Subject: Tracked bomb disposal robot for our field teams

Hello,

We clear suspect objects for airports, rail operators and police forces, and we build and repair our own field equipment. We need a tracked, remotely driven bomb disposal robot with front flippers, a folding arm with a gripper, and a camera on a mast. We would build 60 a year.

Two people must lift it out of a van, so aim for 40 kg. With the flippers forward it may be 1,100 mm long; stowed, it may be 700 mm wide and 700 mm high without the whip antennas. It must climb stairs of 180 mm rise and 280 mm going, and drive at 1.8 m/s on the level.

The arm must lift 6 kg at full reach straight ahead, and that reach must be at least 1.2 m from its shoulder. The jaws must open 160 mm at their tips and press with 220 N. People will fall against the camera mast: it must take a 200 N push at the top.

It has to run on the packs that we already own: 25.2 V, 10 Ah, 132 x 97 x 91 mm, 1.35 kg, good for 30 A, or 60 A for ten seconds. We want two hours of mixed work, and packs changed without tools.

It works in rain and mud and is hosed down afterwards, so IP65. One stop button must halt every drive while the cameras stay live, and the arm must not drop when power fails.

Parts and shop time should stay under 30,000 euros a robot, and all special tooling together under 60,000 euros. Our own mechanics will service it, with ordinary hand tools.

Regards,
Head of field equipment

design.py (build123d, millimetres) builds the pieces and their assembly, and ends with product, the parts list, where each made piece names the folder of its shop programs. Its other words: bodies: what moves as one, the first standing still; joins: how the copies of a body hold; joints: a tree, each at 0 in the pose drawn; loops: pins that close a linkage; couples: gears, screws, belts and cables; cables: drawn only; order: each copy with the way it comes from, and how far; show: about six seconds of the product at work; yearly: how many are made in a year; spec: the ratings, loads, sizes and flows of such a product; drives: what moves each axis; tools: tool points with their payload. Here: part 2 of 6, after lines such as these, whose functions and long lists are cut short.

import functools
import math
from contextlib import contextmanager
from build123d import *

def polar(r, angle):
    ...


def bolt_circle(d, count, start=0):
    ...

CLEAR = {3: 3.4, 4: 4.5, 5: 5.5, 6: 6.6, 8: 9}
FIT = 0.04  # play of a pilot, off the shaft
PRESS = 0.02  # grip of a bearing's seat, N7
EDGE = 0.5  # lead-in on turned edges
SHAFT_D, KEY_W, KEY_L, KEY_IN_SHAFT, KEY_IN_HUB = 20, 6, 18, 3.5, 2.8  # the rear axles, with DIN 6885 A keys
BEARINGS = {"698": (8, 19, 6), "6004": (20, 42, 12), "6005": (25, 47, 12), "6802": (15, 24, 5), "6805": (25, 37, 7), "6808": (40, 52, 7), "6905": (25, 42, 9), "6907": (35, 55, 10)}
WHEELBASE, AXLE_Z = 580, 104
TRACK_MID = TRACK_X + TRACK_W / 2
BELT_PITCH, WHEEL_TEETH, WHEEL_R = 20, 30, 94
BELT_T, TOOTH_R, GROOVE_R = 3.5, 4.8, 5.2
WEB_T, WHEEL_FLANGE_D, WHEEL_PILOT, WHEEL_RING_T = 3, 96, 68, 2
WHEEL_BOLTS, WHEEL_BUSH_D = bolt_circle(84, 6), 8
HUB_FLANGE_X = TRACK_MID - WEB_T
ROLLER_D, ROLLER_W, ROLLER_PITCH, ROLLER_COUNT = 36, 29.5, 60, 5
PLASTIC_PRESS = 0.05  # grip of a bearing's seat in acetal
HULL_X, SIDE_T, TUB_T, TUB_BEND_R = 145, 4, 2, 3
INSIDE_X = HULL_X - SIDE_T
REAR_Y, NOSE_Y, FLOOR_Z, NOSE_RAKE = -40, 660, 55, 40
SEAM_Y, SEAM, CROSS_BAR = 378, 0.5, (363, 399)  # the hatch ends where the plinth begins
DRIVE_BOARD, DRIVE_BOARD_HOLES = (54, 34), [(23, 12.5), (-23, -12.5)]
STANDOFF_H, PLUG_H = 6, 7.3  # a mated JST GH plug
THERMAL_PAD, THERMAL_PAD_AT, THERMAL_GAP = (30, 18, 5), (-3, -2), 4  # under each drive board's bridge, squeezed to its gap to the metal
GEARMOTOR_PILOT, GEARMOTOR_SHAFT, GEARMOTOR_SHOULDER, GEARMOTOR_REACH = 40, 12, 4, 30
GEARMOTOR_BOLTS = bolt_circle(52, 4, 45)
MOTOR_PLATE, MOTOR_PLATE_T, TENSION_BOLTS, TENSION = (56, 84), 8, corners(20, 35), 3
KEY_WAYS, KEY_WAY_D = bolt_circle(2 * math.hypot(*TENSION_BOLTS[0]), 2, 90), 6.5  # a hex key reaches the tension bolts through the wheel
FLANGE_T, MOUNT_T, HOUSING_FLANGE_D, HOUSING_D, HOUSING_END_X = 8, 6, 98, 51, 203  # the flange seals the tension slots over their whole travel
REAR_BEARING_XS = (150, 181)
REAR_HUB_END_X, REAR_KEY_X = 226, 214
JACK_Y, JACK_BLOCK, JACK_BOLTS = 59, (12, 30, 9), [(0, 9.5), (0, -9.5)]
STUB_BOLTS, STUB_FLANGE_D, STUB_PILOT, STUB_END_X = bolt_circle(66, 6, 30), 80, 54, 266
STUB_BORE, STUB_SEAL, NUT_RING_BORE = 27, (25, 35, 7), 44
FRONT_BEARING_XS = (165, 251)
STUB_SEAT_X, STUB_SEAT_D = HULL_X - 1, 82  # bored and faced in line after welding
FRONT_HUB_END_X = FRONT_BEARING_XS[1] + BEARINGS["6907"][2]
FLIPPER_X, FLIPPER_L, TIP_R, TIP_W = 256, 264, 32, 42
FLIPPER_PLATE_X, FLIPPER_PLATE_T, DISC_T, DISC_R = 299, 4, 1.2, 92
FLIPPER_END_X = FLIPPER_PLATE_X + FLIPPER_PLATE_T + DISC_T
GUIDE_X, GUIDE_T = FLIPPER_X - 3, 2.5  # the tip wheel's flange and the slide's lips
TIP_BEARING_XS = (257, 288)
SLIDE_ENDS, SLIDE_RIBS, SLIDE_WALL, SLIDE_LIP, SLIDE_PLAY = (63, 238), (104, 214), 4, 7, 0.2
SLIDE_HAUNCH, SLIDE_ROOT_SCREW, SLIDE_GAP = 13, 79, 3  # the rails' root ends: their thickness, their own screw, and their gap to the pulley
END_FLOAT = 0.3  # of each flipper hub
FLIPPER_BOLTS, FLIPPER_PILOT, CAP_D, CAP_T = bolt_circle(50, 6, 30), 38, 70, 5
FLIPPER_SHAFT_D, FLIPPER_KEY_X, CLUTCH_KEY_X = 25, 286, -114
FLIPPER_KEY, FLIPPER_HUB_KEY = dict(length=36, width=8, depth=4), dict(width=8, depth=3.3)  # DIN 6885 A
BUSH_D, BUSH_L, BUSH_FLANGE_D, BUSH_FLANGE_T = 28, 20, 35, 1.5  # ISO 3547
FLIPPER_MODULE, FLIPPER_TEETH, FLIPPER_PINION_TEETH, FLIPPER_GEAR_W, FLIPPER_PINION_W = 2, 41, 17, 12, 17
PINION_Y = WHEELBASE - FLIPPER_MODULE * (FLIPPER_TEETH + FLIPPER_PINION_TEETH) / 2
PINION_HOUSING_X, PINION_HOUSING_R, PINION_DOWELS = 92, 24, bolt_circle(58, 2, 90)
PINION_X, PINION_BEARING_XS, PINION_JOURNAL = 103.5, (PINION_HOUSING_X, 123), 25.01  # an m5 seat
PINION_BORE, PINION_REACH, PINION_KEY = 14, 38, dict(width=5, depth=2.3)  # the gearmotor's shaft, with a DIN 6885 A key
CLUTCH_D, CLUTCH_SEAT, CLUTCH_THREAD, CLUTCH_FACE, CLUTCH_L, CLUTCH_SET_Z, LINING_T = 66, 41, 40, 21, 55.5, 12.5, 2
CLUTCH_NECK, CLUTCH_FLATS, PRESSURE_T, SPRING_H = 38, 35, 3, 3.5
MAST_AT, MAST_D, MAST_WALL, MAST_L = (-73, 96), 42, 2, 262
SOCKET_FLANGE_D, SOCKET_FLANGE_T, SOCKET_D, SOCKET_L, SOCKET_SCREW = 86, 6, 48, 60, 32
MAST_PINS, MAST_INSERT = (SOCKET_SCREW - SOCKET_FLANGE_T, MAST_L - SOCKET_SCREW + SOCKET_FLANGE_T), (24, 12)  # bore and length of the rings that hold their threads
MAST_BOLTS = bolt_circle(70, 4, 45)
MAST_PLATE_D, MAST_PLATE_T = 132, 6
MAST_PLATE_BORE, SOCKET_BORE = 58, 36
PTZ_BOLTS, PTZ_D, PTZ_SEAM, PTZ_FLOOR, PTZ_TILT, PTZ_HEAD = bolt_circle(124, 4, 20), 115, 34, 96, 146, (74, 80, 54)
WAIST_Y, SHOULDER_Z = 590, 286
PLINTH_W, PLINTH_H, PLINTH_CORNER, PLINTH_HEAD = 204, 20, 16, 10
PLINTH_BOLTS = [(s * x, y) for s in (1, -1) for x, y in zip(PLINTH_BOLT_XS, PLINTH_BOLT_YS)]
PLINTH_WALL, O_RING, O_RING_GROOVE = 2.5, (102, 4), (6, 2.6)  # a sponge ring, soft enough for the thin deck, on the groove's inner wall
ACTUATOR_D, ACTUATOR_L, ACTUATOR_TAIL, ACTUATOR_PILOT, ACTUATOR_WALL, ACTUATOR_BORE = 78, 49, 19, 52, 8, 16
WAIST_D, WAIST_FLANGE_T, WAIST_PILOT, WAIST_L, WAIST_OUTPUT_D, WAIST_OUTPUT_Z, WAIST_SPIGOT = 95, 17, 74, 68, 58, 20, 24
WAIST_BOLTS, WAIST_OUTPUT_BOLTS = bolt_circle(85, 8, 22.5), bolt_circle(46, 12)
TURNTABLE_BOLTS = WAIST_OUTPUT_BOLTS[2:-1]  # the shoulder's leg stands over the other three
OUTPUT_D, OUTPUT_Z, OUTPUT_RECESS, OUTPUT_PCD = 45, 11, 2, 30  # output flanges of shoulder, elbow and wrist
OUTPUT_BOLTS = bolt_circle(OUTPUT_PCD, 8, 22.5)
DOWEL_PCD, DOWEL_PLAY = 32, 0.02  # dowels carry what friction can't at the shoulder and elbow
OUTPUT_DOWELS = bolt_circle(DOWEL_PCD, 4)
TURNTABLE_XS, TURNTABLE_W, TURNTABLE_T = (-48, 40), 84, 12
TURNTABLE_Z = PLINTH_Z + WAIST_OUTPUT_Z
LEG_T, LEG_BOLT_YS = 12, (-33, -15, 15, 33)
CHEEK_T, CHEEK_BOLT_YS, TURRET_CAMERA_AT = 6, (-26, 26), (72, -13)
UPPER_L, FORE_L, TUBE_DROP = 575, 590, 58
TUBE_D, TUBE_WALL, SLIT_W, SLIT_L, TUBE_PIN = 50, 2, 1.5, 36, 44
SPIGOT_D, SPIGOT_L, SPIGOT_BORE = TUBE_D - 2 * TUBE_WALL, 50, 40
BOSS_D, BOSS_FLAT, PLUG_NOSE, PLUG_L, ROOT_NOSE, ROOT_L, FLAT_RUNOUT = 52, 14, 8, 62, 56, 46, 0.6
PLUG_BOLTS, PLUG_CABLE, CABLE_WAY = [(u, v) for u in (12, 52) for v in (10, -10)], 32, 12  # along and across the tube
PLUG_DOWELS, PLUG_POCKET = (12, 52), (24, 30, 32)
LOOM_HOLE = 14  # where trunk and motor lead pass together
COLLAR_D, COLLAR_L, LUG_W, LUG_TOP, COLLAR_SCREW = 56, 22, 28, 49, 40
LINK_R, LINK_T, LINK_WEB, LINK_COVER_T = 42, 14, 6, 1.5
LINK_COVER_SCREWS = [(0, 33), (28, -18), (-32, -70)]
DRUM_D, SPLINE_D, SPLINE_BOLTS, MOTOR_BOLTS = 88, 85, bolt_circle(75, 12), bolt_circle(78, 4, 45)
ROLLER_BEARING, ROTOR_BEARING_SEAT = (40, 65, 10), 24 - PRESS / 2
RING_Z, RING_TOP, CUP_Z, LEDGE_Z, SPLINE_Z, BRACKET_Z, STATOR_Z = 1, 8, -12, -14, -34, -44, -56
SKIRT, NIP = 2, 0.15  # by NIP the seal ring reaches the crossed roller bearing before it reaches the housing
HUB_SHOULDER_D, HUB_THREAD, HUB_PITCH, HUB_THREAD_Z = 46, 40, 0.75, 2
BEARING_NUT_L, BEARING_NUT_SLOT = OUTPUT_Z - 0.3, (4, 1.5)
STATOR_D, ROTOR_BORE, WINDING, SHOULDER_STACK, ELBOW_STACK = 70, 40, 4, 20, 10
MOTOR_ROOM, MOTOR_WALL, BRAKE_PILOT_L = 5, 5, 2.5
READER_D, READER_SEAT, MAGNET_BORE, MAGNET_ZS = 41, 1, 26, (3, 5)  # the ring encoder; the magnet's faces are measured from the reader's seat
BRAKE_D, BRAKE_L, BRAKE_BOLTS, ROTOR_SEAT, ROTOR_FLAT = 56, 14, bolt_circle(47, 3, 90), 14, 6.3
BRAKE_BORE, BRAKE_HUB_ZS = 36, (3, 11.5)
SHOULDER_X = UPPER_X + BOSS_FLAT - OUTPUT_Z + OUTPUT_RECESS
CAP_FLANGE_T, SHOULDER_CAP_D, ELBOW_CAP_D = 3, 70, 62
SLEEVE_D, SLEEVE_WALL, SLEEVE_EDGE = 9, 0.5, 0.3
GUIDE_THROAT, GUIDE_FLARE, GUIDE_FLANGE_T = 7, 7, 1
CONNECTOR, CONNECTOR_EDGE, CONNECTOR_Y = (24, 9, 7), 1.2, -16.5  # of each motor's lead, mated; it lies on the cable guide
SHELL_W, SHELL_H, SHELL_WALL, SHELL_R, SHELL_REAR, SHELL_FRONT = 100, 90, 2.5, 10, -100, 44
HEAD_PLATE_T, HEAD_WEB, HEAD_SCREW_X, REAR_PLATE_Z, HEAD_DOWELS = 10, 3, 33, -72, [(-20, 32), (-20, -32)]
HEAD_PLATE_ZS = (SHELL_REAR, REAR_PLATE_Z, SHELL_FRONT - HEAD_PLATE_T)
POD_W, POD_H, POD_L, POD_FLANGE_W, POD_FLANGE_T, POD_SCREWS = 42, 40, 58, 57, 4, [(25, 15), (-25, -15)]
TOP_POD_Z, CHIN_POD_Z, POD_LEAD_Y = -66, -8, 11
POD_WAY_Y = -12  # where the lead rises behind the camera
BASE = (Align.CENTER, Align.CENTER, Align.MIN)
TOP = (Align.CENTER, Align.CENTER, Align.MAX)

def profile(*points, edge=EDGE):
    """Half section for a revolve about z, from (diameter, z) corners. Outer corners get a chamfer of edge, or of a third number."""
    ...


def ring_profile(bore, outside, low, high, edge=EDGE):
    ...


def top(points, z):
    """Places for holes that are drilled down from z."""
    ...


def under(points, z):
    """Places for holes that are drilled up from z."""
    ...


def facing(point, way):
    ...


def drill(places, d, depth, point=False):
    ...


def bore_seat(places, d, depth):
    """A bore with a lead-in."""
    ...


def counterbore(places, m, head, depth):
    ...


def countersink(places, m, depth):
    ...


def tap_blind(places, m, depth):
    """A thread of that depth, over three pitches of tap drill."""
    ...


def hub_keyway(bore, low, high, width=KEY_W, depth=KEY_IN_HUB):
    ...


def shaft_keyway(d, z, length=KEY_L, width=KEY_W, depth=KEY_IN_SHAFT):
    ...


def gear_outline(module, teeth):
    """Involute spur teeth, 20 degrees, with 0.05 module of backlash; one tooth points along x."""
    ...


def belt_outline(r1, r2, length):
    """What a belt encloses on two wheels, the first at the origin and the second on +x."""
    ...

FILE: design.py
def make_wheel_ring():  # keeps the web on its bushes
    with BuildPart() as ring:
        revolve(ring_profile(WHEEL_PILOT + 2, WHEEL_FLANGE_D, 0, WHEEL_RING_T, 0), Axis.Z)
        drill(top(WHEEL_BOLTS, WHEEL_RING_T), CLEAR[5], WHEEL_RING_T)
        drill(top(KEY_WAYS, WHEEL_RING_T), KEY_WAY_D, WHEEL_RING_T)
    return ring.part


def make_roller():
    """Seats a sealed 698 bearing at each end."""
    seat, width = BEARINGS["698"][1] - PLASTIC_PRESS, BEARINGS["698"][2]
    with BuildPart() as roller:
        revolve(profile((seat, 0), (ROLLER_D, 0, 1.5), (ROLLER_D, ROLLER_W, 1.5), (seat, ROLLER_W), (seat, ROLLER_W - width), (16, ROLLER_W - width, 0), (16, width, 0), (seat, width)), Axis.Z)
    return roller.part


def make_motor_plate():
    with BuildPart() as plate:
        with BuildSketch():
            RectangleRounded(*MOTOR_PLATE, 7)
        extrude(amount=MOTOR_PLATE_T)
        drill(top([(0, 0)], MOTOR_PLATE_T), GEARMOTOR_PILOT, MOTOR_PLATE_T)
        drill(top(PINION_DOWELS, MOTOR_PLATE_T), 5 + DOWEL_PLAY, MOTOR_PLATE_T)
        counterbore(top(GEARMOTOR_BOLTS, MOTOR_PLATE_T), 5, 5.2, MOTOR_PLATE_T)
        drill(top(TENSION_BOLTS, MOTOR_PLATE_T), 5, MOTOR_PLATE_T)
    return plate.part


def make_axle_housing():
    """Seats two 6004 bearings, a DIN 472 circlip and a 25 x 42 lip seal; z is measured from the robot's middle, as on all pieces of an axle."""
    clip, seat = REAR_BEARING_XS[1] + 12, 42 - PRESS
    with BuildPart() as housing:
        revolve(profile((34, INSIDE_X - 3), (GEARMOTOR_PILOT - FIT, INSIDE_X - 3), (GEARMOTOR_PILOT - FIT, HULL_X), (HOUSING_FLANGE_D, HULL_X), (HOUSING_FLANGE_D, HULL_X + MOUNT_T),
                        (HOUSING_D, HULL_X + MOUNT_T), (HOUSING_D, HOUSING_END_X), (seat, HOUSING_END_X, 1), (seat, clip + 2, 0), (44.5, clip + 2), (44.5, clip), (seat, clip, 0),
                        (seat, REAR_BEARING_XS[0]), (34, REAR_BEARING_XS[0])), Axis.Z)
        drill(top(TENSION_BOLTS, HULL_X + MOUNT_T), CLEAR[5], MOUNT_T)
    return housing.part


AXLE_FOOT_X = INSIDE_X + 1
AXLE_SOCKET_X, AXLE_BORE_X = INSIDE_X - MOTOR_PLATE_T + GEARMOTOR_REACH + 5, 196


def make_rear_axle():
    inner, outer = REAR_BEARING_XS[0] + 12, REAR_BEARING_XS[1]
    with BuildPart() as axle:
        revolve(profile((0, AXLE_FOOT_X), (SHAFT_D, AXLE_FOOT_X), (SHAFT_D, inner), (25, inner), (25, outer), (SHAFT_D, outer), (SHAFT_D, REAR_HUB_END_X - 0.5), (0, REAR_HUB_END_X - 0.5)), Axis.Z)
        drill(under([(0, 0)], AXLE_FOOT_X), GEARMOTOR_SHAFT, AXLE_BORE_X - AXLE_FOOT_X, point=True)
        hub_keyway(GEARMOTOR_SHAFT, AXLE_FOOT_X, AXLE_SOCKET_X - 5, 4, 1.8)
        shaft_keyway(SHAFT_D, REAR_KEY_X)
        tap_blind(top([(0, 0)], REAR_HUB_END_X - 0.5), 8, 16)
    return axle.part


def make_rear_hub():
    """A cup over the axle housing; its floor clamps the seal sleeve and the outer bearing."""
    back, floor, room = HUB_FLANGE_X - FLANGE_T, HOUSING_END_X + 2, HOUSING_D + 9
    with BuildPart() as hub:
        revolve(profile((room, back), (WHEEL_FLANGE_D, back), (WHEEL_FLANGE_D, HUB_FLANGE_X), (WHEEL_PILOT, HUB_FLANGE_X), (WHEEL_PILOT, floor + 5, 1), (36, floor + 5), (36, REAR_HUB_END_X),
                        (SHAFT_D + FIT, REAR_HUB_END_X), (SHAFT_D + FIT, floor), (room, floor)), Axis.Z)
        hub_keyway(SHAFT_D, floor, REAR_HUB_END_X)
        drill(top(WHEEL_BOLTS, HUB_FLANGE_X), 5, FLANGE_T)
        drill(top(KEY_WAYS, HUB_FLANGE_X), KEY_WAY_D, FLANGE_T)
    return hub.part


def make_seal_sleeve():
    with BuildPart() as sleeve:
        revolve(ring_profile(SHAFT_D + FIT, 25, REAR_BEARING_XS[1] + 12, HOUSING_END_X + 2), Axis.Z)
    return sleeve.part


def make_jack_block():
    with BuildPart() as block:
        with BuildSketch():
            RectangleRounded(*JACK_BLOCK[:2], 2)
        extrude(amount=JACK_BLOCK[2])
        counterbore(top(JACK_BOLTS, JACK_BLOCK[2]), 4, 4.5, JACK_BLOCK[2])
        drill([facing((JACK_BLOCK[0] / 2, 0, JACK_BLOCK[2] / 2), (1, 0, 0))], 5, JACK_BLOCK[0])
    return block.part


def make_stub_axle():
    """Outside: two 6907 bearings and a DIN 471 circlip. Inside: a 6005 bearing, a seal and a flanged bush for the flipper shaft."""
    clip, shoulder, (_, outside, width) = FRONT_HUB_END_X, FRONT_BEARING_XS[0], BEARINGS["6005"]
    seat, seal, neck, bush = outside - PRESS, INSIDE_X + width, INSIDE_X + width + STUB_SEAL[2], STUB_END_X - BUSH_L - 1
    with BuildPart() as stub:
        revolve(profile((seat, INSIDE_X), (STUB_PILOT - FIT, INSIDE_X), (STUB_PILOT - FIT, STUB_SEAT_X), (STUB_FLANGE_D, STUB_SEAT_X), (STUB_FLANGE_D, HULL_X + MOUNT_T), (STUB_PILOT + 2, HULL_X + MOUNT_T),
                        (STUB_PILOT + 2, seal + 3), (40, shoulder - 1), (40, shoulder), (35, shoulder), (35, clip, 0), (33, clip), (33, clip + 1.6), (35, clip + 1.6, 0), (35, STUB_END_X), (BUSH_D, STUB_END_X),
                        (BUSH_D, bush), (STUB_BORE, bush), (STUB_BORE, neck), (STUB_SEAL[1], neck), (STUB_SEAL[1], seal), (seat, seal)), Axis.Z)
        drill(top(STUB_BOLTS, HULL_X + MOUNT_T), CLEAR[5], HULL_X + MOUNT_T - STUB_SEAT_X)
    return stub.part


def make_nut_ring():
    with BuildPart() as ring:
        revolve(ring_profile(NUT_RING_BORE, STUB_FLANGE_D, 0, FLANGE_T, 0), Axis.Z)
        with Locations((PINION_Y + PINION_HOUSING_R + 0.5 - WHEELBASE, 0)):
            Box(STUB_FLANGE_D, STUB_FLANGE_D, FLANGE_T, align=(Align.MAX, Align.CENTER, Align.MIN), mode=Mode.SUBTRACT)  # clears the pinion housing
        drill(top(STUB_BOLTS, FLANGE_T), 5, FLANGE_T)
    return ring.part


def make_front_hub():
    """Waisted between the pilots of the wheel and of the flipper's pulley."""
    (inner, outer), back, (_, outside, width) = FRONT_BEARING_XS, HUB_FLANGE_X - FLANGE_T, BEARINGS["6907"]
    seat, bore, waist, near, far = outside - PRESS, outside - 4, outside + 2, TRACK_MID + WEB_T + 1, outer - 4
    with BuildPart() as hub:
        revolve(profile((seat, inner), (outside + 7, inner), (outside + 7, back), (WHEEL_FLANGE_D, back), (WHEEL_FLANGE_D, HUB_FLANGE_X), (WHEEL_PILOT, HUB_FLANGE_X), (WHEEL_PILOT, near, 0), (waist, near),
                        (waist, far), (WHEEL_PILOT, far, 0), (WHEEL_PILOT, FRONT_HUB_END_X, 1), (seat, FRONT_HUB_END_X), (seat, outer), (bore, outer, 0), (bore, inner + width, 0), (seat, inner + width)), Axis.Z)
        drill(top(WHEEL_BOLTS, HUB_FLANGE_X), 5, FLANGE_T)
        drill(top(bolt_circle(81, 6, 20) + bolt_circle(81, 6, 40), HUB_FLANGE_X), 10, FLANGE_T)
    return hub.part


# ================================================================ Flippers


SHAFT_LEAD_IN = (23.6, 2)  # for the seals' lips: diameter at the end, and length


def make_flipper_shaft():
    """At the clutch's 120 N m: 39 MPa of torsion, about 120 at a keyway, and 114 MPa on the flank of a hub that takes it all.
    The tooth force puts 3.4 kN at most on the left 6005, of its static 5.85."""
    d, (end, run) = FLIPPER_SHAFT_D, SHAFT_LEAD_IN
    with BuildPart() as shaft:
        revolve(profile((0, -FLIPPER_END_X), (end, -FLIPPER_END_X), (d, run - FLIPPER_END_X), (d, FLIPPER_END_X - run), (end, FLIPPER_END_X), (0, FLIPPER_END_X)), Axis.Z)
        for z in (FLIPPER_KEY_X, CLUTCH_KEY_X, -FLIPPER_KEY_X):
            shaft_keyway(d, z, **FLIPPER_KEY)
        tap_blind(top([(0, 0)], FLIPPER_END_X) + under([(0, 0)], -FLIPPER_END_X), 8, 14)
    return shaft.part


def make_flipper_hub():
    foot, back, bore = STUB_END_X + BUSH_FLANGE_T + END_FLOAT, FLIPPER_PLATE_X - FLANGE_T, FLIPPER_SHAFT_D + FIT
    with BuildPart() as hub:
        revolve(profile((bore, foot), (41, foot), (41, back), (62, back), (62, FLIPPER_PLATE_X), (FLIPPER_PILOT - 0.2, FLIPPER_PLATE_X), (FLIPPER_PILOT - 0.2, FLIPPER_END_X - 0.3), (bore, FLIPPER_END_X - 0.3)), Axis.Z)
        hub_keyway(FLIPPER_SHAFT_D, foot, FLIPPER_END_X, **FLIPPER_HUB_KEY)
        drill(top(FLIPPER_BOLTS, FLIPPER_PLATE_X), 5, FLANGE_T)
    return hub.part


SLIDE_R = (WHEEL_R - TOOTH_R - SLIDE_PLAY, TIP_R - SLIDE_PLAY)
SLIDE_LEAN = math.asin((SLIDE_R[0] - SLIDE_R[1]) / FLIPPER_L)
SLIDE_SCREWS = [(x, s * ((SLIDE_R[0] - 7) / math.cos(SLIDE_LEAN) - x * math.tan(SLIDE_LEAN))) for x in (*SLIDE_RIBS, SLIDE_ROOT_SCREW) for s in (1, -1)]


def make_flipper_slide():
    """Backs both runs of the belt, under its teeth, and stiffens the plate; its lips guide the belt's inner edge. Beside the pulley each rail is a haunch with its own screw:
    220 N from a stair's nose bend its end 0.15 mm, at 16 MPa."""
    (root, tip), (start, end) = SLIDE_R, SLIDE_ENDS
    with BuildSketch() as haunches:
        add(belt_outline(root, tip, FLIPPER_L))
        add(belt_outline(root - SLIDE_HAUNCH, tip - SLIDE_HAUNCH, FLIPPER_L), mode=Mode.SUBTRACT)
        Rectangle(2 * SLIDE_RIBS[0], 2 * WHEEL_R, mode=Mode.INTERSECT)
    with BuildSketch() as rails:
        add(belt_outline(root + SLIDE_LIP, tip + SLIDE_LIP, FLIPPER_L))
        add(belt_outline(root - SLIDE_WALL, tip - SLIDE_WALL, FLIPPER_L), mode=Mode.SUBTRACT)
        add(haunches.sketch)
        with Locations(((start + end) / 2, 0)):
            Rectangle(end - start, 2 * WHEEL_R, mode=Mode.INTERSECT)
        for x, y in SLIDE_SCREWS[: 2 * len(SLIDE_RIBS) : 2]:
            with Locations((x, 0)):
                Rectangle(SLIDE_WALL, 2 * y + 10)
        fillet(rails.vertices().filter_by(lambda p: start + 1 < p.X < end - 1), 10)
        Circle(WHEEL_R + SLIDE_GAP, mode=Mode.SUBTRACT)
    with BuildPart() as slide:
        with BuildSketch(Plane.XY.offset(GUIDE_X)):
            add(rails.sketch)
            add(belt_outline(root, tip, FLIPPER_L), mode=Mode.INTERSECT)
        extrude(amount=FLIPPER_PLATE_X - GUIDE_X)
        extrude(Pos(0, 0, GUIDE_X) * rails.sketch, GUIDE_T, dir=(0, 0, 1))
        tap_blind(top(SLIDE_SCREWS, FLIPPER_PLATE_X), 4, 13)
    return slide.part


def make_flipper_plate():
    """Its edge stands over the belt's teeth, and keeps the belt on."""
    with BuildSketch() as windows:  # behind the disc
        Circle(DISC_R - 7)
        Circle(CAP_D / 2 + 2, mode=Mode.SUBTRACT)
        Rectangle(DISC_R, 2 * DISC_R, align=(Align.MAX, Align.CENTER), mode=Mode.INTERSECT)
        Rectangle(2 * DISC_R, 8, mode=Mode.SUBTRACT)
        fillet(windows.vertices(), 6)
    with BuildPart() as plate:
        with BuildSketch():
            add(belt_outline(DISC_R, TIP_R + 4, FLIPPER_L))
            add(windows.sketch, mode=Mode.SUBTRACT)
            with Locations((FLIPPER_L, 0)):
                SlotCenterToCenter(2 * TENSION, CLEAR[6], mode=Mode.SUBTRACT)  # tensions the belt
        extrude(amount=FLIPPER_PLATE_T)
        drill(top([(0, 0)], FLIPPER_PLATE_T), FLIPPER_PILOT, FLIPPER_PLATE_T)
        drill(top(FLIPPER_BOLTS, FLIPPER_PLATE_T), CLEAR[5], FLIPPER_PLATE_T)
        countersink(top(SLIDE_SCREWS, FLIPPER_PLATE_T), 4, FLIPPER_PLATE_T)
    return plate.part


def make_hub_disc():
    with BuildPart() as disc:
        revolve(ring_profile(FLIPPER_PILOT, 2 * DISC_R, 0, DISC_T, 0), Axis.Z)
        drill(top(FLIPPER_BOLTS, DISC_T), CLEAR[5], DISC_T)
    return disc.part


def make_hub_cap():
    with BuildPart() as cap:
        revolve(profile((CLEAR[8], 0), (CAP_D, 0), (CAP_D, CAP_T, 2), (CLEAR[8], CAP_T)), Axis.Z)
        countersink(top(FLIPPER_BOLTS, CAP_T), 5, CAP_T)
    return cap.part


def make_tip_wheel():
    """Seats a sealed 6802 bearing under each edge of the belt."""
    end, seat, inner, outer = FLIPPER_X + TIP_W, BEARINGS["6802"][1] - PLASTIC_PRESS, TIP_BEARING_XS[0] + BEARINGS["6802"][2], TIP_BEARING_XS[1]
    with BuildPart() as wheel:
        revolve(profile((seat, GUIDE_X), (2 * TIP_R + 16, GUIDE_X), (2 * TIP_R + 16, GUIDE_X + GUIDE_T), (2 * TIP_R, GUIDE_X + GUIDE_T), (2 * TIP_R, end), (seat, end), (seat, outer), (21, outer, 0),
                        (21, inner, 0), (seat, inner)), Axis.Z)
        drill(top(bolt_circle(44, 8), end), 13, end - GUIDE_X - 4)  # behind the plate
    return wheel.part


def make_tip_axle():
    """With a DIN 471 groove behind its bearings."""
    (d, _, width), (clip, outer) = BEARINGS["6802"], TIP_BEARING_XS
    with BuildPart() as axle:
        revolve(profile((0, clip - 3), (d, clip - 3), (d, clip - 1.1, 0), (14.3, clip - 1.1), (14.3, clip), (d, clip, 0), (d, outer + width), (17.6, outer + width, 0), (17.6, outer + width + 1),
                        (22, outer + width + 1), (22, FLIPPER_PLATE_X), (0, FLIPPER_PLATE_X)), Axis.Z)
        tap_blind(top([(0, 0)], FLIPPER_PLATE_X), 6, 13)
    return axle.part


PRESSURE_Z = CLUTCH_FACE + 2 * LINING_T + FLIPPER_GEAR_W
CLUTCH_STEP_Z, CLUTCH_THREAD_Z = PRESSURE_Z - 1, PRESSURE_Z + PRESSURE_T + 1


def make_clutch_hub():
    """From the left ball bearing inward; its end has two flats for the pressure plate, and is threaded M40 x 1.5 for the clutch nut."""
    bore = FLIPPER_SHAFT_D + FIT
    with BuildPart() as hub:
        revolve(profile((bore, 0, 0.3), (31, 0, 0.3), (31, 2), (CLUTCH_NECK, 2), (CLUTCH_NECK, CLUTCH_FACE - 4), (CLUTCH_D, CLUTCH_FACE - 4), (CLUTCH_D, CLUTCH_FACE), (CLUTCH_SEAT - FIT, CLUTCH_FACE),
                        (CLUTCH_SEAT - FIT, CLUTCH_STEP_Z, 0), (CLUTCH_THREAD, CLUTCH_STEP_Z), (CLUTCH_THREAD, CLUTCH_L, 1), (bore, CLUTCH_L)), Axis.Z)
        hub_keyway(FLIPPER_SHAFT_D, 0, CLUTCH_L, **FLIPPER_HUB_KEY)
        with Locations(*[(0, s * CLUTCH_FLATS, CLUTCH_STEP_Z) for s in (1, -1)]):
            Box(CLUTCH_D, CLUTCH_FLATS, CLUTCH_L, align=BASE, mode=Mode.SUBTRACT)
        drill([facing((0, CLUTCH_NECK / 2, CLUTCH_SET_Z), (0, 1, 0))], 5, 9)
    return hub.part


def make_pressure_plate():  # turns with the hub, so that both linings carry and the nut feels no torque
    with BuildPart() as plate:
        with BuildSketch():
            Circle(CLUTCH_D / 2)
            with BuildSketch(mode=Mode.SUBTRACT):
                Circle(CLUTCH_THREAD / 2 + 0.2)
                Rectangle(CLUTCH_D, CLUTCH_FLATS + 0.3, mode=Mode.INTERSECT)
        extrude(amount=PRESSURE_T)
    return plate.part


def make_flipper_gear():
    with BuildPart() as gear:
        extrude(gear_outline(FLIPPER_MODULE, FLIPPER_TEETH), FLIPPER_GEAR_W)
        revolve(profile((0, 0), (CLUTCH_SEAT + 1, 0), (CLUTCH_SEAT, EDGE), (CLUTCH_SEAT, FLIPPER_GEAR_W - EDGE), (CLUTCH_SEAT + 1, FLIPPER_GEAR_W), (0, FLIPPER_GEAR_W), edge=0), Axis.Z, mode=Mode.SUBTRACT)
    return gear.part


PINION_ENDS = (PINION_HOUSING_X + 0.3, PINION_BEARING_XS[1] + BEARINGS["6805"][2])


def make_flipper_pinion():
    """Runs between two bearings of its own, which take the tooth force of 3.1 kN at slip; the gearmotor's shaft carries torque only."""
    (low, high), near, far = PINION_ENDS, PINION_BEARING_XS[0] + BEARINGS["6905"][2], PINION_BEARING_XS[1]
    with BuildPart() as pinion:
        revolve(profile((0, low), (PINION_JOURNAL, low), (PINION_JOURNAL, near), (28, near, 0), (28, far, 0), (PINION_JOURNAL, far), (PINION_JOURNAL, high), (0, high)), Axis.Z)
        extrude(Pos(0, 0, PINION_X) * gear_outline(FLIPPER_MODULE, FLIPPER_PINION_TEETH), FLIPPER_PINION_W)
        drill(top([(0, 0)], high), PINION_BORE, high - low)
        hub_keyway(PINION_BORE, low, high, **PINION_KEY)
    return pinion.part


PINION_WINDOW = (13.5, 21, 104, 120)  # where the gear reaches in: from this x on, its half height, and its ends


def make_pinion_housing():
    """Stands between motor plate and hull, dowelled to both; seats a 6905 and a 6805 bearing."""
    length, (front, half, low, high) = INSIDE_X - PINION_HOUSING_X, PINION_WINDOW
    with BuildPart() as housing:
        with BuildSketch(Plane.XY.offset(PINION_HOUSING_X)) as outline:
            Circle(PINION_HOUSING_R)
            for x, y in TENSION_BOLTS:
                SlotCenterPoint((x / 2, y / 2), (x, y), 10)
            Rectangle(30, 2 * PINION_DOWELS[0][1] + 8)
            fillet(outline.vertices().filter_by(lambda p: abs(p.Y) > 1 and math.hypot(p.X, p.Y) < 38), 8.2)
        extrude(amount=length)
        mouth = under([(0, 0)], PINION_HOUSING_X)
        bore_seat(mouth, BEARINGS["6905"][1] - PRESS, BEARINGS["6905"][2])
        drill(mouth, 39.5, PINION_BEARING_XS[1] - PINION_HOUSING_X)
        drill(mouth, BEARINGS["6805"][1] - PRESS, PINION_ENDS[1] - PINION_HOUSING_X)
        drill(mouth, 34, length)
        drill(top(TENSION_BOLTS, INSIDE_X), CLEAR[5], length)
        drill(top(PINION_DOWELS, INSIDE_X), 5 + DOWEL_PLAY, length)
        with BuildSketch(Plane.YZ.offset(front)):
            with Locations((0, (low + high) / 2)):
                RectangleRounded(2 * half, high - low, 3.2)
        extrude(amount=PINION_HOUSING_R, mode=Mode.SUBTRACT)
    return housing.part

# ================================================================ Mast


def make_mast_socket():
    with BuildPart() as socket:
        revolve(profile((SOCKET_BORE, 0), (SOCKET_FLANGE_D, 0), (SOCKET_FLANGE_D, SOCKET_FLANGE_T), (SOCKET_D + 6, SOCKET_FLANGE_T), (SOCKET_D, SOCKET_FLANGE_T + 3), (SOCKET_D, SOCKET_L), (MAST_D + 0.2, SOCKET_L),
                        (MAST_D + 0.2, SOCKET_FLANGE_T), (SOCKET_BORE, SOCKET_FLANGE_T)), Axis.Z)
        drill(top(MAST_BOLTS, SOCKET_FLANGE_T), CLEAR[6], SOCKET_FLANGE_T)
        drill([facing((-SOCKET_D / 2, 0, SOCKET_SCREW), (-1, 0, 0))], CLEAR[5], 5)
    return socket.part


def make_mast_tube():
    with BuildPart() as tube:
        revolve(ring_profile(MAST_D - 2 * MAST_WALL, MAST_D, 0, MAST_L, 0), Axis.Z)
        drill([facing((-MAST_D / 2, 0, z), (-1, 0, 0)) for z in MAST_PINS], CLEAR[5], 5)
    return tube.part


def make_mast_insert():
    (bore, length), outside = MAST_INSERT, MAST_D - 2 * MAST_WALL - 0.2
    with BuildPart() as insert:
        revolve(ring_profile(bore, outside, -length / 2, length / 2), Axis.Z)
        drill([facing((-outside / 2, 0, 0), (-1, 0, 0))], 5, outside / 2)
    return insert.part


def make_mast_plate():
    with BuildPart() as plate:
        revolve(ring_profile(MAST_PLATE_BORE, MAST_PLATE_D, 0, MAST_PLATE_T, 0), Axis.Z)
        drill(top(MAST_BOLTS, MAST_PLATE_T), 6, MAST_PLATE_T)
        drill(top(PTZ_BOLTS, MAST_PLATE_T), 4, MAST_PLATE_T)
    return plate.part


# ================================================================ Turret

PLINTH_HOLES = [(x, y - WAIST_Y) for x, y in PLINTH_BOLTS]


def make_plinth():
    """About the waist axis."""
    rear, front, bore, (groove, groove_depth) = SEAM_Y - WAIST_Y, NOSE_Y - WAIST_Y, O_RING[0], O_RING_GROOVE
    with BuildPart() as plinth:
        with BuildSketch() as outline:
            with Locations((0, (rear + front) / 2)):
                Rectangle(PLINTH_W, front - rear)
            chamfer(outline.vertices(), PLINTH_CORNER)
        extrude(amount=PLINTH_H)
        with BuildSketch() as pockets:  # in the underside, between ribs that tie the bolts to the actuator's seat
            offset(outline.sketch, -PLINTH_WALL, kind=Kind.INTERSECTION)
            with Locations((0, front)):
                Rectangle(2 * 45, 2 * front, mode=Mode.SUBTRACT)
                Rectangle(PLINTH_W, 2 * 20, mode=Mode.SUBTRACT)
            Circle(bore / 2 + groove + 2, mode=Mode.SUBTRACT)
            Rectangle(PLINTH_W, PLINTH_WALL, mode=Mode.SUBTRACT)
            with Locations((0, rear / 2)):
                Rectangle(PLINTH_W, PLINTH_WALL, mode=Mode.SUBTRACT)
            for x, y in PLINTH_HOLES:
                if y < 0:
                    with Locations((x, rear)):
                        Rectangle(PLINTH_WALL, -rear, align=(Align.CENTER, Align.MIN), mode=Mode.SUBTRACT)
                        SlotCenterToCenter(2 * (y - rear), 17, rotation=90, mode=Mode.SUBTRACT)
            rooms = [offset(offset(room, -8.5, mode=Mode.PRIVATE), 8.5, mode=Mode.PRIVATE).face() for room in pockets.faces()]
        extrude(rooms, PLINTH_H - PLINTH_WALL, dir=(0, 0, 1), mode=Mode.SUBTRACT)
        revolve(ring_profile(bore, bore + 2 * groove, 0, groove_depth, 0), Axis.Z, mode=Mode.SUBTRACT)
        drill(under([(0, 0)], 0), WAIST_D + 1, PLINTH_H - ACTUATOR_WALL)
        bore_seat(top([(0, 0)], PLINTH_H), WAIST_PILOT, ACTUATOR_WALL)
        drill(top(WAIST_BOLTS, PLINTH_H), CLEAR[5], ACTUATOR_WALL)
        counterbore(top(PLINTH_HOLES, PLINTH_H), 6, PLINTH_HEAD, PLINTH_H)
    return plinth.part


LEG_X = SHOULDER_X + BRACKET_Z - SKIRT - LEG_T / 2
LEG_BOLTS = [(LEG_X, y) for y in LEG_BOLT_YS]
LEG_DROP = SHOULDER_Z - TURNTABLE_Z - TURNTABLE_T


def make_turntable():
    with BuildPart() as table:
        with BuildSketch() as outline:
            with Locations((sum(TURNTABLE_XS) / 2, 0)):
                Rectangle(TURNTABLE_XS[1] - TURNTABLE_XS[0], TURNTABLE_W)
            fillet(outline.vertices(), 5)
        extrude(amount=TURNTABLE_T)
        Cylinder((WAIST_SPIGOT - FIT) / 2, OUTPUT_RECESS, align=TOP)
        drill(top([(0, 0)], TURNTABLE_T), ACTUATOR_BORE, TURNTABLE_T + OUTPUT_RECESS)
        counterbore(top(TURNTABLE_BOLTS, TURNTABLE_T), 5, 5.5, TURNTABLE_T)
        counterbore(under(LEG_BOLTS, 0), 6, 6.5, TURNTABLE_T)
        tap_blind([facing((TURNTABLE_XS[0], y, TURNTABLE_T / 2), (-1, 0, 0)) for y in CHEEK_BOLT_YS], 5, 10)
    return table.part


CHEEK_BOLTS = [(y, -LEG_DROP - TURNTABLE_T / 2) for y in CHEEK_BOLT_YS]
CHEEK_POD_SCREWS = [(TURRET_CAMERA_AT[0] + y, TURRET_CAMERA_AT[1] + x) for x, y in POD_SCREWS]
CHEEK_RECESS, CHEEK_LEAD_AT = 2, (TURRET_CAMERA_AT[0] + POD_WAY_Y, TURRET_CAMERA_AT[1])


def make_cheek():
    """Closes the shoulder drum, and carries its board and the turret camera; x forward, y up, z toward the drum."""
    foot, (u, v) = -LEG_DROP - TURNTABLE_T, TURRET_CAMERA_AT
    with BuildPart() as cheek:
        with BuildSketch() as outline:
            Polygon((-38, 0), (-38, foot), (38, foot), (38, v - 46), (55, v - 29), (u + 29, v - 29), (u + 29, v + 29), (0, v + 29), align=None)
            Circle(38)
            fillet(outline.vertices().filter_by(lambda p: p.X > 25 or p.Y < -40), 7)
        extrude(amount=CHEEK_T)
        drill(top([(0, 0)], CHEEK_T), SHOULDER_CAP_D + 0.2, CHEEK_RECESS)
        with Locations((*THERMAL_PAD_AT, CHEEK_T - CHEEK_RECESS)):
            Box(*THERMAL_PAD[:2], STANDOFF_H - THERMAL_GAP, align=BASE)  # takes the board's heat
        drill(top(CHEEK_BOLTS, CHEEK_T), CLEAR[5], CHEEK_T)
        drill(top(DRIVE_BOARD_HOLES + CHEEK_POD_SCREWS, CHEEK_T), 3, CHEEK_T)
        drill(top([CHEEK_LEAD_AT], CHEEK_T), 8, CHEEK_T)
    return cheek.part


# ================================================================ Shoulder and elbow drums; z points to the output


def drum_ring(leg):
    """The ring between gear and motor, with a pilot on each face and the rotor's front 6802 bearing; leg is the outline that joins it to its link."""
    with BuildSketch(Plane.XY.offset(STATOR_Z + SKIRT)) as outline:
        Circle(DRUM_D / 2)
        add(leg)
        fillet(outline.vertices().filter_by(lambda p: abs(math.hypot(p.X, p.Y) - DRUM_D / 2) < 0.01 and abs(p.Y) > 0.1), 9)
    extrude(outline.sketch, BRACKET_Z - STATOR_Z - 2 * SKIRT)
    revolve(ring_profile(21, SPLINE_D - 2 * FIT, STATOR_Z, BRACKET_Z, 0), Axis.Z)
    drill(under([(0, 0)], STATOR_Z), STATOR_D - 2, WINDING + 1)
    bore_seat(under([(0, 0)], STATOR_Z + WINDING + 1), ROTOR_BEARING_SEAT, BRACKET_Z - STATOR_Z - SKIRT - WINDING - 1)
    drill(top([(0, 0)], BRACKET_Z), 21, BRACKET_Z - STATOR_Z)
    drill(top(SPLINE_BOLTS, BRACKET_Z), 4, BRACKET_Z - STATOR_Z)
    drill(top(MOTOR_BOLTS, BRACKET_Z), 3, BRACKET_Z - STATOR_Z)


def make_shoulder_bracket():
    face, half = BRACKET_Z - SKIRT, 40
    with BuildSketch() as leg:
        Polygon((-half, 0), (-half, -LEG_DROP), (half, -LEG_DROP), (half, 0), align=None)
    with BuildPart() as bracket:
        with BuildSketch(Plane.XY.offset(face - LEG_T)):
            with Locations((0, -LEG_DROP)):
                Rectangle(2 * half, 20, align=(Align.CENTER, Align.MIN))
            Circle(DRUM_D / 2 + 2, mode=Mode.SUBTRACT)
        extrude(amount=LEG_T)
        drum_ring(leg.sketch)
        tap_blind([facing((y, -LEG_DROP, face - LEG_T / 2), (0, -1, 0)) for y in LEG_BOLT_YS], 6, 12)
    return bracket.part


ELBOW_PLUG_BOLTS = [(u, v - TUBE_DROP) for u, v in PLUG_BOLTS]


def make_elbow_bracket():
    with BuildSketch() as leg:
        Polygon((-30, -30), (-2, -TUBE_DROP - 20), (PLUG_L, -TUBE_DROP - 20), (PLUG_L, -TUBE_DROP + 20), (38, 18), align=None)
        fillet(leg.vertices().filter_by(lambda p: p.Y < -35), 8)
    with BuildPart() as bracket:
        drum_ring(leg.sketch)
        drill(top(ELBOW_PLUG_BOLTS, BRACKET_Z), CLEAR[6], BRACKET_Z - STATOR_Z)
        drill(top([(u, -TUBE_DROP) for u in PLUG_DOWELS], BRACKET_Z), 5 + DOWEL_PLAY, BRACKET_Z - STATOR_Z)
        drill(top([(PLUG_CABLE, -TUBE_DROP)], BRACKET_Z), LOOM_HOLE, BRACKET_Z - STATOR_Z)
    return bracket.part


def make_seal_ring():
    """Clamps the crossed roller bearing's outer ring and seats a 45 x 58 lip seal."""
    pilot = ROLLER_BEARING[1] - FIT
    with BuildPart() as ring:
        revolve(profile((56, 0), (pilot, 0), (pilot, RING_Z + NIP), (DRUM_D, RING_Z + NIP), (DRUM_D, RING_TOP, 1), (58, RING_TOP), (58, RING_Z), (56, RING_Z)), Axis.Z)
        counterbore(top(SPLINE_BOLTS, RING_TOP), 4, 4.2, RING_TOP - RING_Z)
    return ring.part


def make_gear_housing():
    seat, width = ROLLER_BEARING[1] - PRESS, ROLLER_BEARING[2]
    with BuildPart() as housing:
        revolve(profile((SPLINE_D, BRACKET_Z - SKIRT + 0.1, 0.3), (DRUM_D, BRACKET_Z - SKIRT + 0.1, 0.3), (DRUM_D, RING_Z), (seat, RING_Z), (seat, -width), (58, -width), (58, LEDGE_Z, 0), (66, LEDGE_Z), (66, SPLINE_Z),
                        (SPLINE_D, SPLINE_Z)), Axis.Z)
        drill(top(SPLINE_BOLTS, RING_Z), CLEAR[4], RING_Z - SPLINE_Z)
    return housing.part


def make_output_hub():
    """The flexspline's boss seats flat on its inner face. Its shoulder and the bearing nut, M40 x 0.75, clamp the crossed roller bearing by themselves."""
    seat, width = ROLLER_BEARING[0] + PRESS, ROLLER_BEARING[2]
    with BuildPart() as hub:
        revolve(profile((SLEEVE_D + DOWEL_PLAY, CUP_Z - 4), (20 - FIT, CUP_Z - 4), (20 - FIT, CUP_Z), (HUB_SHOULDER_D, CUP_Z, 0.3), (HUB_SHOULDER_D, -width, 0.3), (seat, -width), (seat, HUB_THREAD_Z),
                        (HUB_THREAD, HUB_THREAD_Z + 0.5), (HUB_THREAD, OUTPUT_Z), (ACTUATOR_BORE, OUTPUT_Z), (ACTUATOR_BORE, 0), (SLEEVE_D + DOWEL_PLAY, 0)), Axis.Z)
        drill(top(OUTPUT_BOLTS, OUTPUT_Z), 5, OUTPUT_Z - CUP_Z)
        drill(top(OUTPUT_DOWELS, OUTPUT_Z), 4 + DOWEL_PLAY, OUTPUT_Z - CUP_Z)
    return hub.part


def make_bearing_nut():
    """Centred by its plain bore, and set in threadlocker at 40 N m. The lip seal runs on it, and its end is the link's pilot; the link seats on the hub."""
    bore, outside, (slot, depth) = ROLLER_BEARING[0] + PRESS + FIT, OUTPUT_D - FIT, BEARING_NUT_SLOT
    with BuildPart() as nut:
        revolve(profile((bore, 0, 0.3), (outside, 0, 0.3), (outside, BEARING_NUT_L), (HUB_THREAD, BEARING_NUT_L, 0), (HUB_THREAD, HUB_THREAD_Z + 2), (bore, HUB_THREAD_Z + 2)), Axis.Z)
        with Locations((0, 0, BEARING_NUT_L)):
            Box(OUTPUT_D, slot, depth, align=TOP, mode=Mode.SUBTRACT)  # for a peg spanner
    return nut.part


def motor_back(stack):
    """Where the motor housing ends and the brake begins."""
    return STATOR_Z - stack - MOTOR_ROOM - MOTOR_WALL


def reader_seat(stack):
    """Where the encoder's reader lies, and the rotor's rear bearing begins."""
    return STATOR_Z - stack - MOTOR_ROOM - READER_SEAT


def rotor_end(stack):
    return motor_back(stack) - BRAKE_HUB_ZS[1]


def rotor_shaft(stack):
    """Hollow, on two 6802 bearings, with a flat for the wave generator and one for the brake. The magnet's pilot is turned in one chucking with the rear bearing's seat."""
    front, rear, end, seat = BRACKET_Z - SKIRT, reader_seat(stack), rotor_end(stack), ROTOR_SEAT - FIT
    pilot, (low, high) = MAGNET_BORE - FIT, (rear + z for z in MAGNET_ZS)
    with BuildPart() as shaft:
        revolve(profile((10, end, 0.3), (seat, end), (seat, rear - 6), (15, rear - 6, 0.3), (15, rear), (17.6, rear, 0), (17.6, low), (pilot, low, 0.3), (pilot, high), (ROTOR_BORE - 0.06, high),
                        (ROTOR_BORE - 0.06, STATOR_Z), (17.6, STATOR_Z), (17.6, front - 5, 0), (15, front - 5), (15, front, 0.3), (seat, front), (seat, SPLINE_Z, 0), (13.4, SPLINE_Z), (13.4, SPLINE_Z + 1.1),
                        (seat, SPLINE_Z + 1.1, 0), (seat, SPLINE_Z + 3), (10, SPLINE_Z + 3, 0.3)), Axis.Z)
        for low, high in ((end, end + 9), (front + 2, SPLINE_Z + 3)):
            with Locations((ROTOR_FLAT, 0, low)):
                Box(2, ROTOR_SEAT, high - low, align=(Align.MIN, Align.CENTER, Align.MIN), mode=Mode.SUBTRACT)
    return shaft.part


def make_shoulder_rotor_shaft():
    return rotor_shaft(SHOULDER_STACK)


def make_elbow_rotor_shaft():
    return rotor_shaft(ELBOW_STACK)


MOTOR_LEAD_R, MOTOR_LEAD_ANGLE = 26, 240
MOTOR_LEAD_AT = polar(MOTOR_LEAD_R, MOTOR_LEAD_ANGLE)


def motor_housing(stack):
    """The seats of stator, encoder reader and rear bearing are bored in one chucking: reader and magnet run true within 0.06."""
    floor, seat, back = STATOR_Z - stack - MOTOR_ROOM, reader_seat(stack), motor_back(stack)
    with BuildPart() as housing:
        revolve(profile((SPLINE_D, STATOR_Z + SKIRT - 0.1, 0.3), (DRUM_D, STATOR_Z + SKIRT - 0.1, 0.3), (DRUM_D, back), (30 - FIT, back), (30 - FIT, back - BRAKE_PILOT_L), (21, back - BRAKE_PILOT_L, 0),
                        (21, seat - 5, 0), (ROTOR_BEARING_SEAT, seat - 5), (ROTOR_BEARING_SEAT, seat), (READER_D + FIT, seat), (READER_D + FIT, floor, 0.3), (STATOR_D - 2.5, floor),
                        (STATOR_D - 2.5, STATOR_Z - stack), (STATOR_D + 0.05, STATOR_Z - stack), (STATOR_D + 0.05, STATOR_Z), (SPLINE_D, STATOR_Z)), Axis.Z)
        drill(under(MOTOR_BOLTS, back), CLEAR[3], STATOR_Z - back)
        drill(under(BRAKE_BOLTS, back), 3, MOTOR_WALL)
        drill(under([MOTOR_LEAD_AT], back), 5.5, MOTOR_WALL)  # motor and encoder leads
    return housing.part


def make_shoulder_motor_housing():
    return motor_housing(SHOULDER_STACK)


def make_elbow_motor_housing():
    return motor_housing(ELBOW_STACK)


SHOULDER_CAP_L = SHOULDER_X + motor_back(SHOULDER_STACK) - TURNTABLE_XS[0] + CHEEK_RECESS
SHOULDER_CAP_HOLE, ELBOW_CAP_L, ELBOW_CAP_HOLE = 22, BRAKE_L + 13, 16.5
ELBOW_HATCH = (50, 2)  # hole and wall in the cap's end, where fingers reach the plugs


def make_shoulder_cap():
    """z runs away from the motor."""
    with BuildPart() as cap:
        revolve(profile((SHOULDER_CAP_D - 4, 0), (DRUM_D, 0), (DRUM_D, CAP_FLANGE_T), (SHOULDER_CAP_D, CAP_FLANGE_T), (SHOULDER_CAP_D, SHOULDER_CAP_L), (SHOULDER_CAP_D - 4, SHOULDER_CAP_L)), Axis.Z)
        drill(top(MOTOR_BOLTS, CAP_FLANGE_T), CLEAR[3], CAP_FLANGE_T)
        drill([facing((0, SHOULDER_CAP_D / 2, SHOULDER_CAP_HOLE), (0, 1, 0))], LOOM_HOLE, 4)
    return cap.part


def make_elbow_cap():
    hole, wall = ELBOW_HATCH
    with BuildPart() as cap:
        revolve(profile((ELBOW_CAP_D - 4, 0), (DRUM_D, 0), (DRUM_D, CAP_FLANGE_T), (ELBOW_CAP_D, CAP_FLANGE_T), (ELBOW_CAP_D, ELBOW_CAP_L, 1), (hole, ELBOW_CAP_L),
                        (hole, ELBOW_CAP_L - wall), (ELBOW_CAP_D - 4, ELBOW_CAP_L - wall)), Axis.Z)
        drill(top(MOTOR_BOLTS, CAP_FLANGE_T), CLEAR[3], CAP_FLANGE_T)
        drill([facing((0, ELBOW_CAP_D / 2, ELBOW_CAP_HOLE), (0, 1, 0))], LOOM_HOLE, 4)
    return cap.part


def cable_sleeve(stack):
    """Keeps the trunk off the spinning rotor shaft. The whole reamed bore of the output hub holds it, so that its free end is true to 0.15.
    Both mouths are countersunk, and the narrower cable guide and bung hold the leads clear of them."""
    bore, end = SLEEVE_D - 2 * SLEEVE_WALL, rotor_end(stack)
    with BuildPart() as sleeve:
        revolve(profile((bore, end, SLEEVE_EDGE), (SLEEVE_D, end), (SLEEVE_D, 0), (bore, 0, SLEEVE_EDGE), edge=0), Axis.Z)
    return sleeve.part


def make_cable_sleeve():
    return cable_sleeve(SHOULDER_STACK)


def make_elbow_cable_sleeve():
    return cable_sleeve(ELBOW_STACK)


GUIDE_NOSE, GUIDE_FACE = BRAKE_HUB_ZS[1] + 0.5, BRAKE_L + GUIDE_FLANGE_T
GUIDE_TOP = GUIDE_NOSE + 0.5 + GUIDE_FLARE


def make_cable_guide():
    """Sits in the brake's back, and doesn't turn: the trunk makes its bend at rest on this trumpet, and only twists, along the whole sleeve.
    The motor's connector snaps into its two pairs of jaws. z runs away from the motor."""
    throat, (_, width, height), jaw, barb = GUIDE_THROAT / 2, CONNECTOR, 1.2, 0.4
    with BuildPart() as guide:
        with BuildSketch(Plane.XZ) as section:
            Polygon((throat, GUIDE_NOSE), (BRAKE_BORE / 2 - 0.1, GUIDE_NOSE), (BRAKE_BORE / 2 - 0.1, BRAKE_L), (20, BRAKE_L), (20, GUIDE_FACE), (throat + GUIDE_FLARE + 1, GUIDE_FACE),
                    (throat + GUIDE_FLARE + 1, GUIDE_TOP), (throat, GUIDE_TOP), align=None)
            fillet(section.vertices().sort_by_distance((throat, GUIDE_TOP))[0], GUIDE_FLARE)
            fillet([section.vertices().sort_by_distance(at)[0] for at in ((throat, GUIDE_NOSE), (throat + GUIDE_FLARE + 1, GUIDE_TOP))], 0.4)
        revolve(axis=Axis.Z)
        with Locations(*[(x, CONNECTOR_Y, BRAKE_L) for x in (8, -8)]):
            Box(4, width + 2 * jaw, GUIDE_FLANGE_T + height + 0.3, align=BASE)
        with BuildSketch(Plane((0, CONNECTOR_Y, GUIDE_FACE), x_dir=(0, 1, 0), z_dir=(1, 0, 0))):
            side = [(width / 2, 0), (width / 2, height - CONNECTOR_EDGE), (width / 2 - barb, height - CONNECTOR_EDGE + barb), (width / 2 + 0.1, height + 0.3)]
            Polygon(*side, *[(-y, z) for y, z in reversed(side)], align=None)
        extrude(amount=BRAKE_BORE / 2, both=True, mode=Mode.SUBTRACT)
    return guide.part


# ================================================================ Links

LINK_PLUG_BOLTS = [(-u, v - TUBE_DROP) for u, v in PLUG_BOLTS]


def link_outline():
    """A disc on the joint's axis, with a foot over the tube plug; the tube runs toward -x."""
    with BuildSketch() as outline:
        Circle(LINK_R)
        Polygon((-30, -10), (-48, -TUBE_DROP + 20), (-PLUG_L, -TUBE_DROP + 20), (-PLUG_L, -TUBE_DROP - 20), (2, -TUBE_DROP - 20), (20, -20), align=None)
        fillet(outline.vertices().filter_by(lambda p: p.Y < -5), 7)
    return outline.sketch


def make_link_plate():
    with BuildPart() as plate:
        extrude(link_outline(), LINK_T)
        with BuildSketch(Plane.XY.offset(LINK_WEB)) as way:  # for the screw heads and the trunk
            Circle(28)
            SlotCenterPoint((-PLUG_CABLE / 2, -TUBE_DROP / 2), (0, 0), CABLE_WAY + 1)
        extrude(amount=LINK_T, mode=Mode.SUBTRACT)
        bore_seat(under([(0, 0)], 0), OUTPUT_D, OUTPUT_RECESS)
        drill(top([(0, 0)], LINK_WEB), ACTUATOR_BORE, LINK_WEB)
        drill(top([(-PLUG_CABLE, -TUBE_DROP)], LINK_WEB), CABLE_WAY, LINK_WEB)
        drill(top(OUTPUT_BOLTS, LINK_WEB), CLEAR[5], LINK_WEB)
        drill(top(OUTPUT_DOWELS, LINK_WEB), 4 + DOWEL_PLAY, LINK_WEB)
        drill(top([(-u, -TUBE_DROP) for u in PLUG_DOWELS], LINK_T), 5 + DOWEL_PLAY, LINK_T)
        counterbore(top(LINK_PLUG_BOLTS, LINK_T), 6, 7, LINK_T)
        tap_blind(top(LINK_COVER_SCREWS, LINK_T), 3, 6)
    return plate.part


def make_link_cover():
    with BuildPart() as cover:
        extrude(link_outline(), LINK_COVER_T)
        drill(top(LINK_COVER_SCREWS, LINK_COVER_T), CLEAR[3], LINK_COVER_T)
    return cover.part


def spigot_corners(start, way):
    """Corners of the end of a fitting that enters an arm tube, round to its cable way."""
    end = start + SPIGOT_L
    return [(BOSS_D, start), (SPIGOT_D - 0.2, start), (SPIGOT_D - 0.2, end, 1), (SPIGOT_BORE, end), (SPIGOT_BORE, start + 3), (way, start + 3)]


def spigot_pin(start):
    """Its screw clocks the tube; the collar carries the torque."""
    drill([facing((0, -SPIGOT_D / 2, start + TUBE_PIN), (0, -1, 0))], 3, 7)


def make_tube_plug():
    """z runs along the tube from under the joint's axis; the flat looks to +x, the scoop for the drum to +y."""
    with BuildPart() as plug:
        revolve(profile((CABLE_WAY, -PLUG_NOSE), (BOSS_D, -PLUG_NOSE, 6), *spigot_corners(PLUG_L, CABLE_WAY)), Axis.Z)
        with Locations((BOSS_FLAT, 0, PLUG_L + FLAT_RUNOUT)):
            Box(BOSS_D, BOSS_D, PLUG_L + FLAT_RUNOUT + PLUG_NOSE, align=(Align.MIN, Align.CENTER, Align.MAX), mode=Mode.SUBTRACT)
        with Locations(Pos(0, TUBE_DROP, 0) * Rot(0, 90, 0)):
            Cylinder(DRUM_D / 2 + 1, 2 * BOSS_D, mode=Mode.SUBTRACT)
        tap_blind([facing((BOSS_FLAT, v, u), (1, 0, 0)) for u, v in PLUG_BOLTS], 6, 15)
        drill([facing((BOSS_FLAT, 0, u), (1, 0, 0)) for u in PLUG_DOWELS], 5 + DOWEL_PLAY, BOSS_FLAT)
        with BuildSketch(Plane((BOSS_FLAT, 0, PLUG_CABLE), x_dir=(0, 0, 1), z_dir=(1, 0, 0))):  # room for the trunk's bend
            RectangleRounded(*PLUG_POCKET[:2], 6.5)
        extrude(amount=-PLUG_POCKET[2], mode=Mode.SUBTRACT)
        spigot_pin(PLUG_L)
    return plug.part


ROOT_BOLTS = bolt_circle(OUTPUT_PCD, 8)[1:]  # along and across the tube; the cable takes the place of the eighth
ROOT_SEAT, ROOT_WAY, ROOT_CORE = 11, 10, (22, 26)


def make_forearm_root():
    """z runs along the forearm from the elbow's axis; the flat looks to +x."""
    flat = Plane((BOSS_FLAT, 0, 0), x_dir=(0, 0, 1), z_dir=(1, 0, 0))
    with BuildPart() as root:
        revolve(profile((0, -ROOT_NOSE), (BOSS_D, -ROOT_NOSE, 6), *spigot_corners(ROOT_L, ROOT_CORE[0]), ROOT_CORE, (ROOT_WAY, ROOT_CORE[1]), (ROOT_WAY, 0), (0, -0.3 * ROOT_WAY)), Axis.Z)
        with Locations((BOSS_FLAT, 0, -ROOT_L)):
            Box(BOSS_D, BOSS_D, 2 * ROOT_L + FLAT_RUNOUT, align=(Align.MIN, Align.CENTER, Align.MIN), mode=Mode.SUBTRACT)
        with BuildSketch(flat):
            with Locations((-34.5, 0)):
                RectangleRounded(20, 32, 6.5)
        extrude(amount=-30, mode=Mode.SUBTRACT)
        bore_seat([Location(flat)], OUTPUT_D, OUTPUT_RECESS)
        drill([Location(flat)], ACTUATOR_BORE, BOSS_FLAT + ROOT_WAY / 2 + 1)
        drill([facing((BOSS_FLAT, v, u), (1, 0, 0)) for u, v in bolt_circle(DOWEL_PCD, 4, 22.5)], 4.1, OUTPUT_RECESS + 5)
        counterbore([facing((-BOSS_D / 2, v, u), (-1, 0, 0)) for u, v in ROOT_BOLTS], 5, BOSS_D / 2 + BOSS_FLAT - ROOT_SEAT, BOSS_D)
        spigot_pin(ROOT_L)
    return root.part


UPPER_TUBE_L, FORE_TUBE_L = UPPER_L - 2 * PLUG_L, FORE_L - ROOT_L - PLUG_L


def arm_tube(length):
    """Each end is slit into two halves, which its collar draws onto the spigot: 200 N m of grip against the waist's peak of 107."""
    with BuildPart() as tube:
        revolve(ring_profile(SPIGOT_D, TUBE_D, 0, length, 0), Axis.Z)
        with BuildSketch(Plane.XZ):
            with Locations((0, 0), (0, length)):
                SlotOverall(2 * SLIT_L, SLIT_W, rotation=90)
        extrude(amount=TUBE_D, both=True, mode=Mode.SUBTRACT)
        drill([facing((0, -TUBE_D / 2, z), (0, -1, 0)) for z in (TUBE_PIN, length - TUBE_PIN)], CLEAR[3], 5)
    return tube.part


def make_upper_arm_tube():
    return arm_tube(UPPER_TUBE_L)


def make_forearm_tube():
    return arm_tube(FORE_TUBE_L)


COLLAR_SEAT = 5


def make_collar():
    """The lug stands on +y."""
    with BuildPart() as collar:
        with BuildSketch() as outline:
            Circle(COLLAR_D / 2)
            Polygon((LUG_W / 2 + 6, 18), (LUG_W / 2, LUG_TOP - 16), (LUG_W / 2, LUG_TOP - 3), (LUG_W / 2 - 3, LUG_TOP), (3 - LUG_W / 2, LUG_TOP), (-LUG_W / 2, LUG_TOP - 3), (-LUG_W / 2, LUG_TOP - 16), (-LUG_W / 2 - 6, 18), align=None)
            fillet(outline.vertices().filter_by(lambda p: 15 < p.Y < LUG_TOP - 10), 7)
            Circle(TUBE_D / 2, mode=Mode.SUBTRACT)
            Rectangle(2, LUG_TOP, align=(Align.CENTER, Align.MIN), mode=Mode.SUBTRACT)
        extrude(amount=COLLAR_L)
        at = facing((-LUG_W / 2, COLLAR_SCREW, COLLAR_L / 2), (-1, 0, 0))
        drill([at], 6, LUG_W)
        counterbore([at], 6, COLLAR_SEAT, LUG_W / 2)
    return collar.part


CARRIER_BOARD_Z, CARRIER_BOARD_Y, CARRIER_RING = 44, -6, 4
CARRIER_POSTS = [(-y, CARRIER_BOARD_Z - x) for x, y in DRIVE_BOARD_HOLES]


def make_board_carrier():
    """Holds the elbow's board inside the upper arm, and leads its heat into the tube plug."""
    pilot, outside, bore, ring = SPIGOT_BORE - 0.1, SPIGOT_D - 2, SPIGOT_BORE - 6, CARRIER_RING
    end = CARRIER_BOARD_Z + DRIVE_BOARD[0] / 2 + 2
    with BuildPart() as carrier:
        revolve(profile((bore, -ring), (pilot, -ring), (pilot, 0), (outside, 0), (outside, end), (0, end), (0, ring + 1), (bore, ring + 1)), Axis.Z)
        with Locations((0, CARRIER_BOARD_Y - THERMAL_GAP, ring)):
            Box(SPIGOT_D, SPIGOT_D, end, align=(Align.CENTER, Align.MIN, Align.MIN), mode=Mode.SUBTRACT)
        posts = [facing((x, CARRIER_BOARD_Y, z), (0, 1, 0)) for x, z in CARRIER_POSTS]
        with Locations(*posts):
            Cylinder(3.5, THERMAL_GAP, align=TOP)
        tap_blind(posts, 3, 6)
    return carrier.part


# ================================================================ Head and gripper; z forward from the wrist axis, y up, x to the left

HEAD_SCREWS = [((s * HEAD_SCREW_X, up * SHELL_H / 2, z + HEAD_PLATE_T / 2), (0, up, 0)) for z in HEAD_PLATE_ZS for s in (1, -1) for up in (1, -1)]
POD_PLACES = [Location(Plane((0, up * SHELL_H / 2, z), x_dir=(-up, 0, 0), z_dir=(0, up, 0))) for up, z in ((1, TOP_POD_Z), (-1, CHIN_POD_Z))]
WRIST_SIDE = Location(Plane((-SHELL_W / 2, 0, 0), x_dir=(0, 0, 1), z_dir=(-1, 0, 0)))
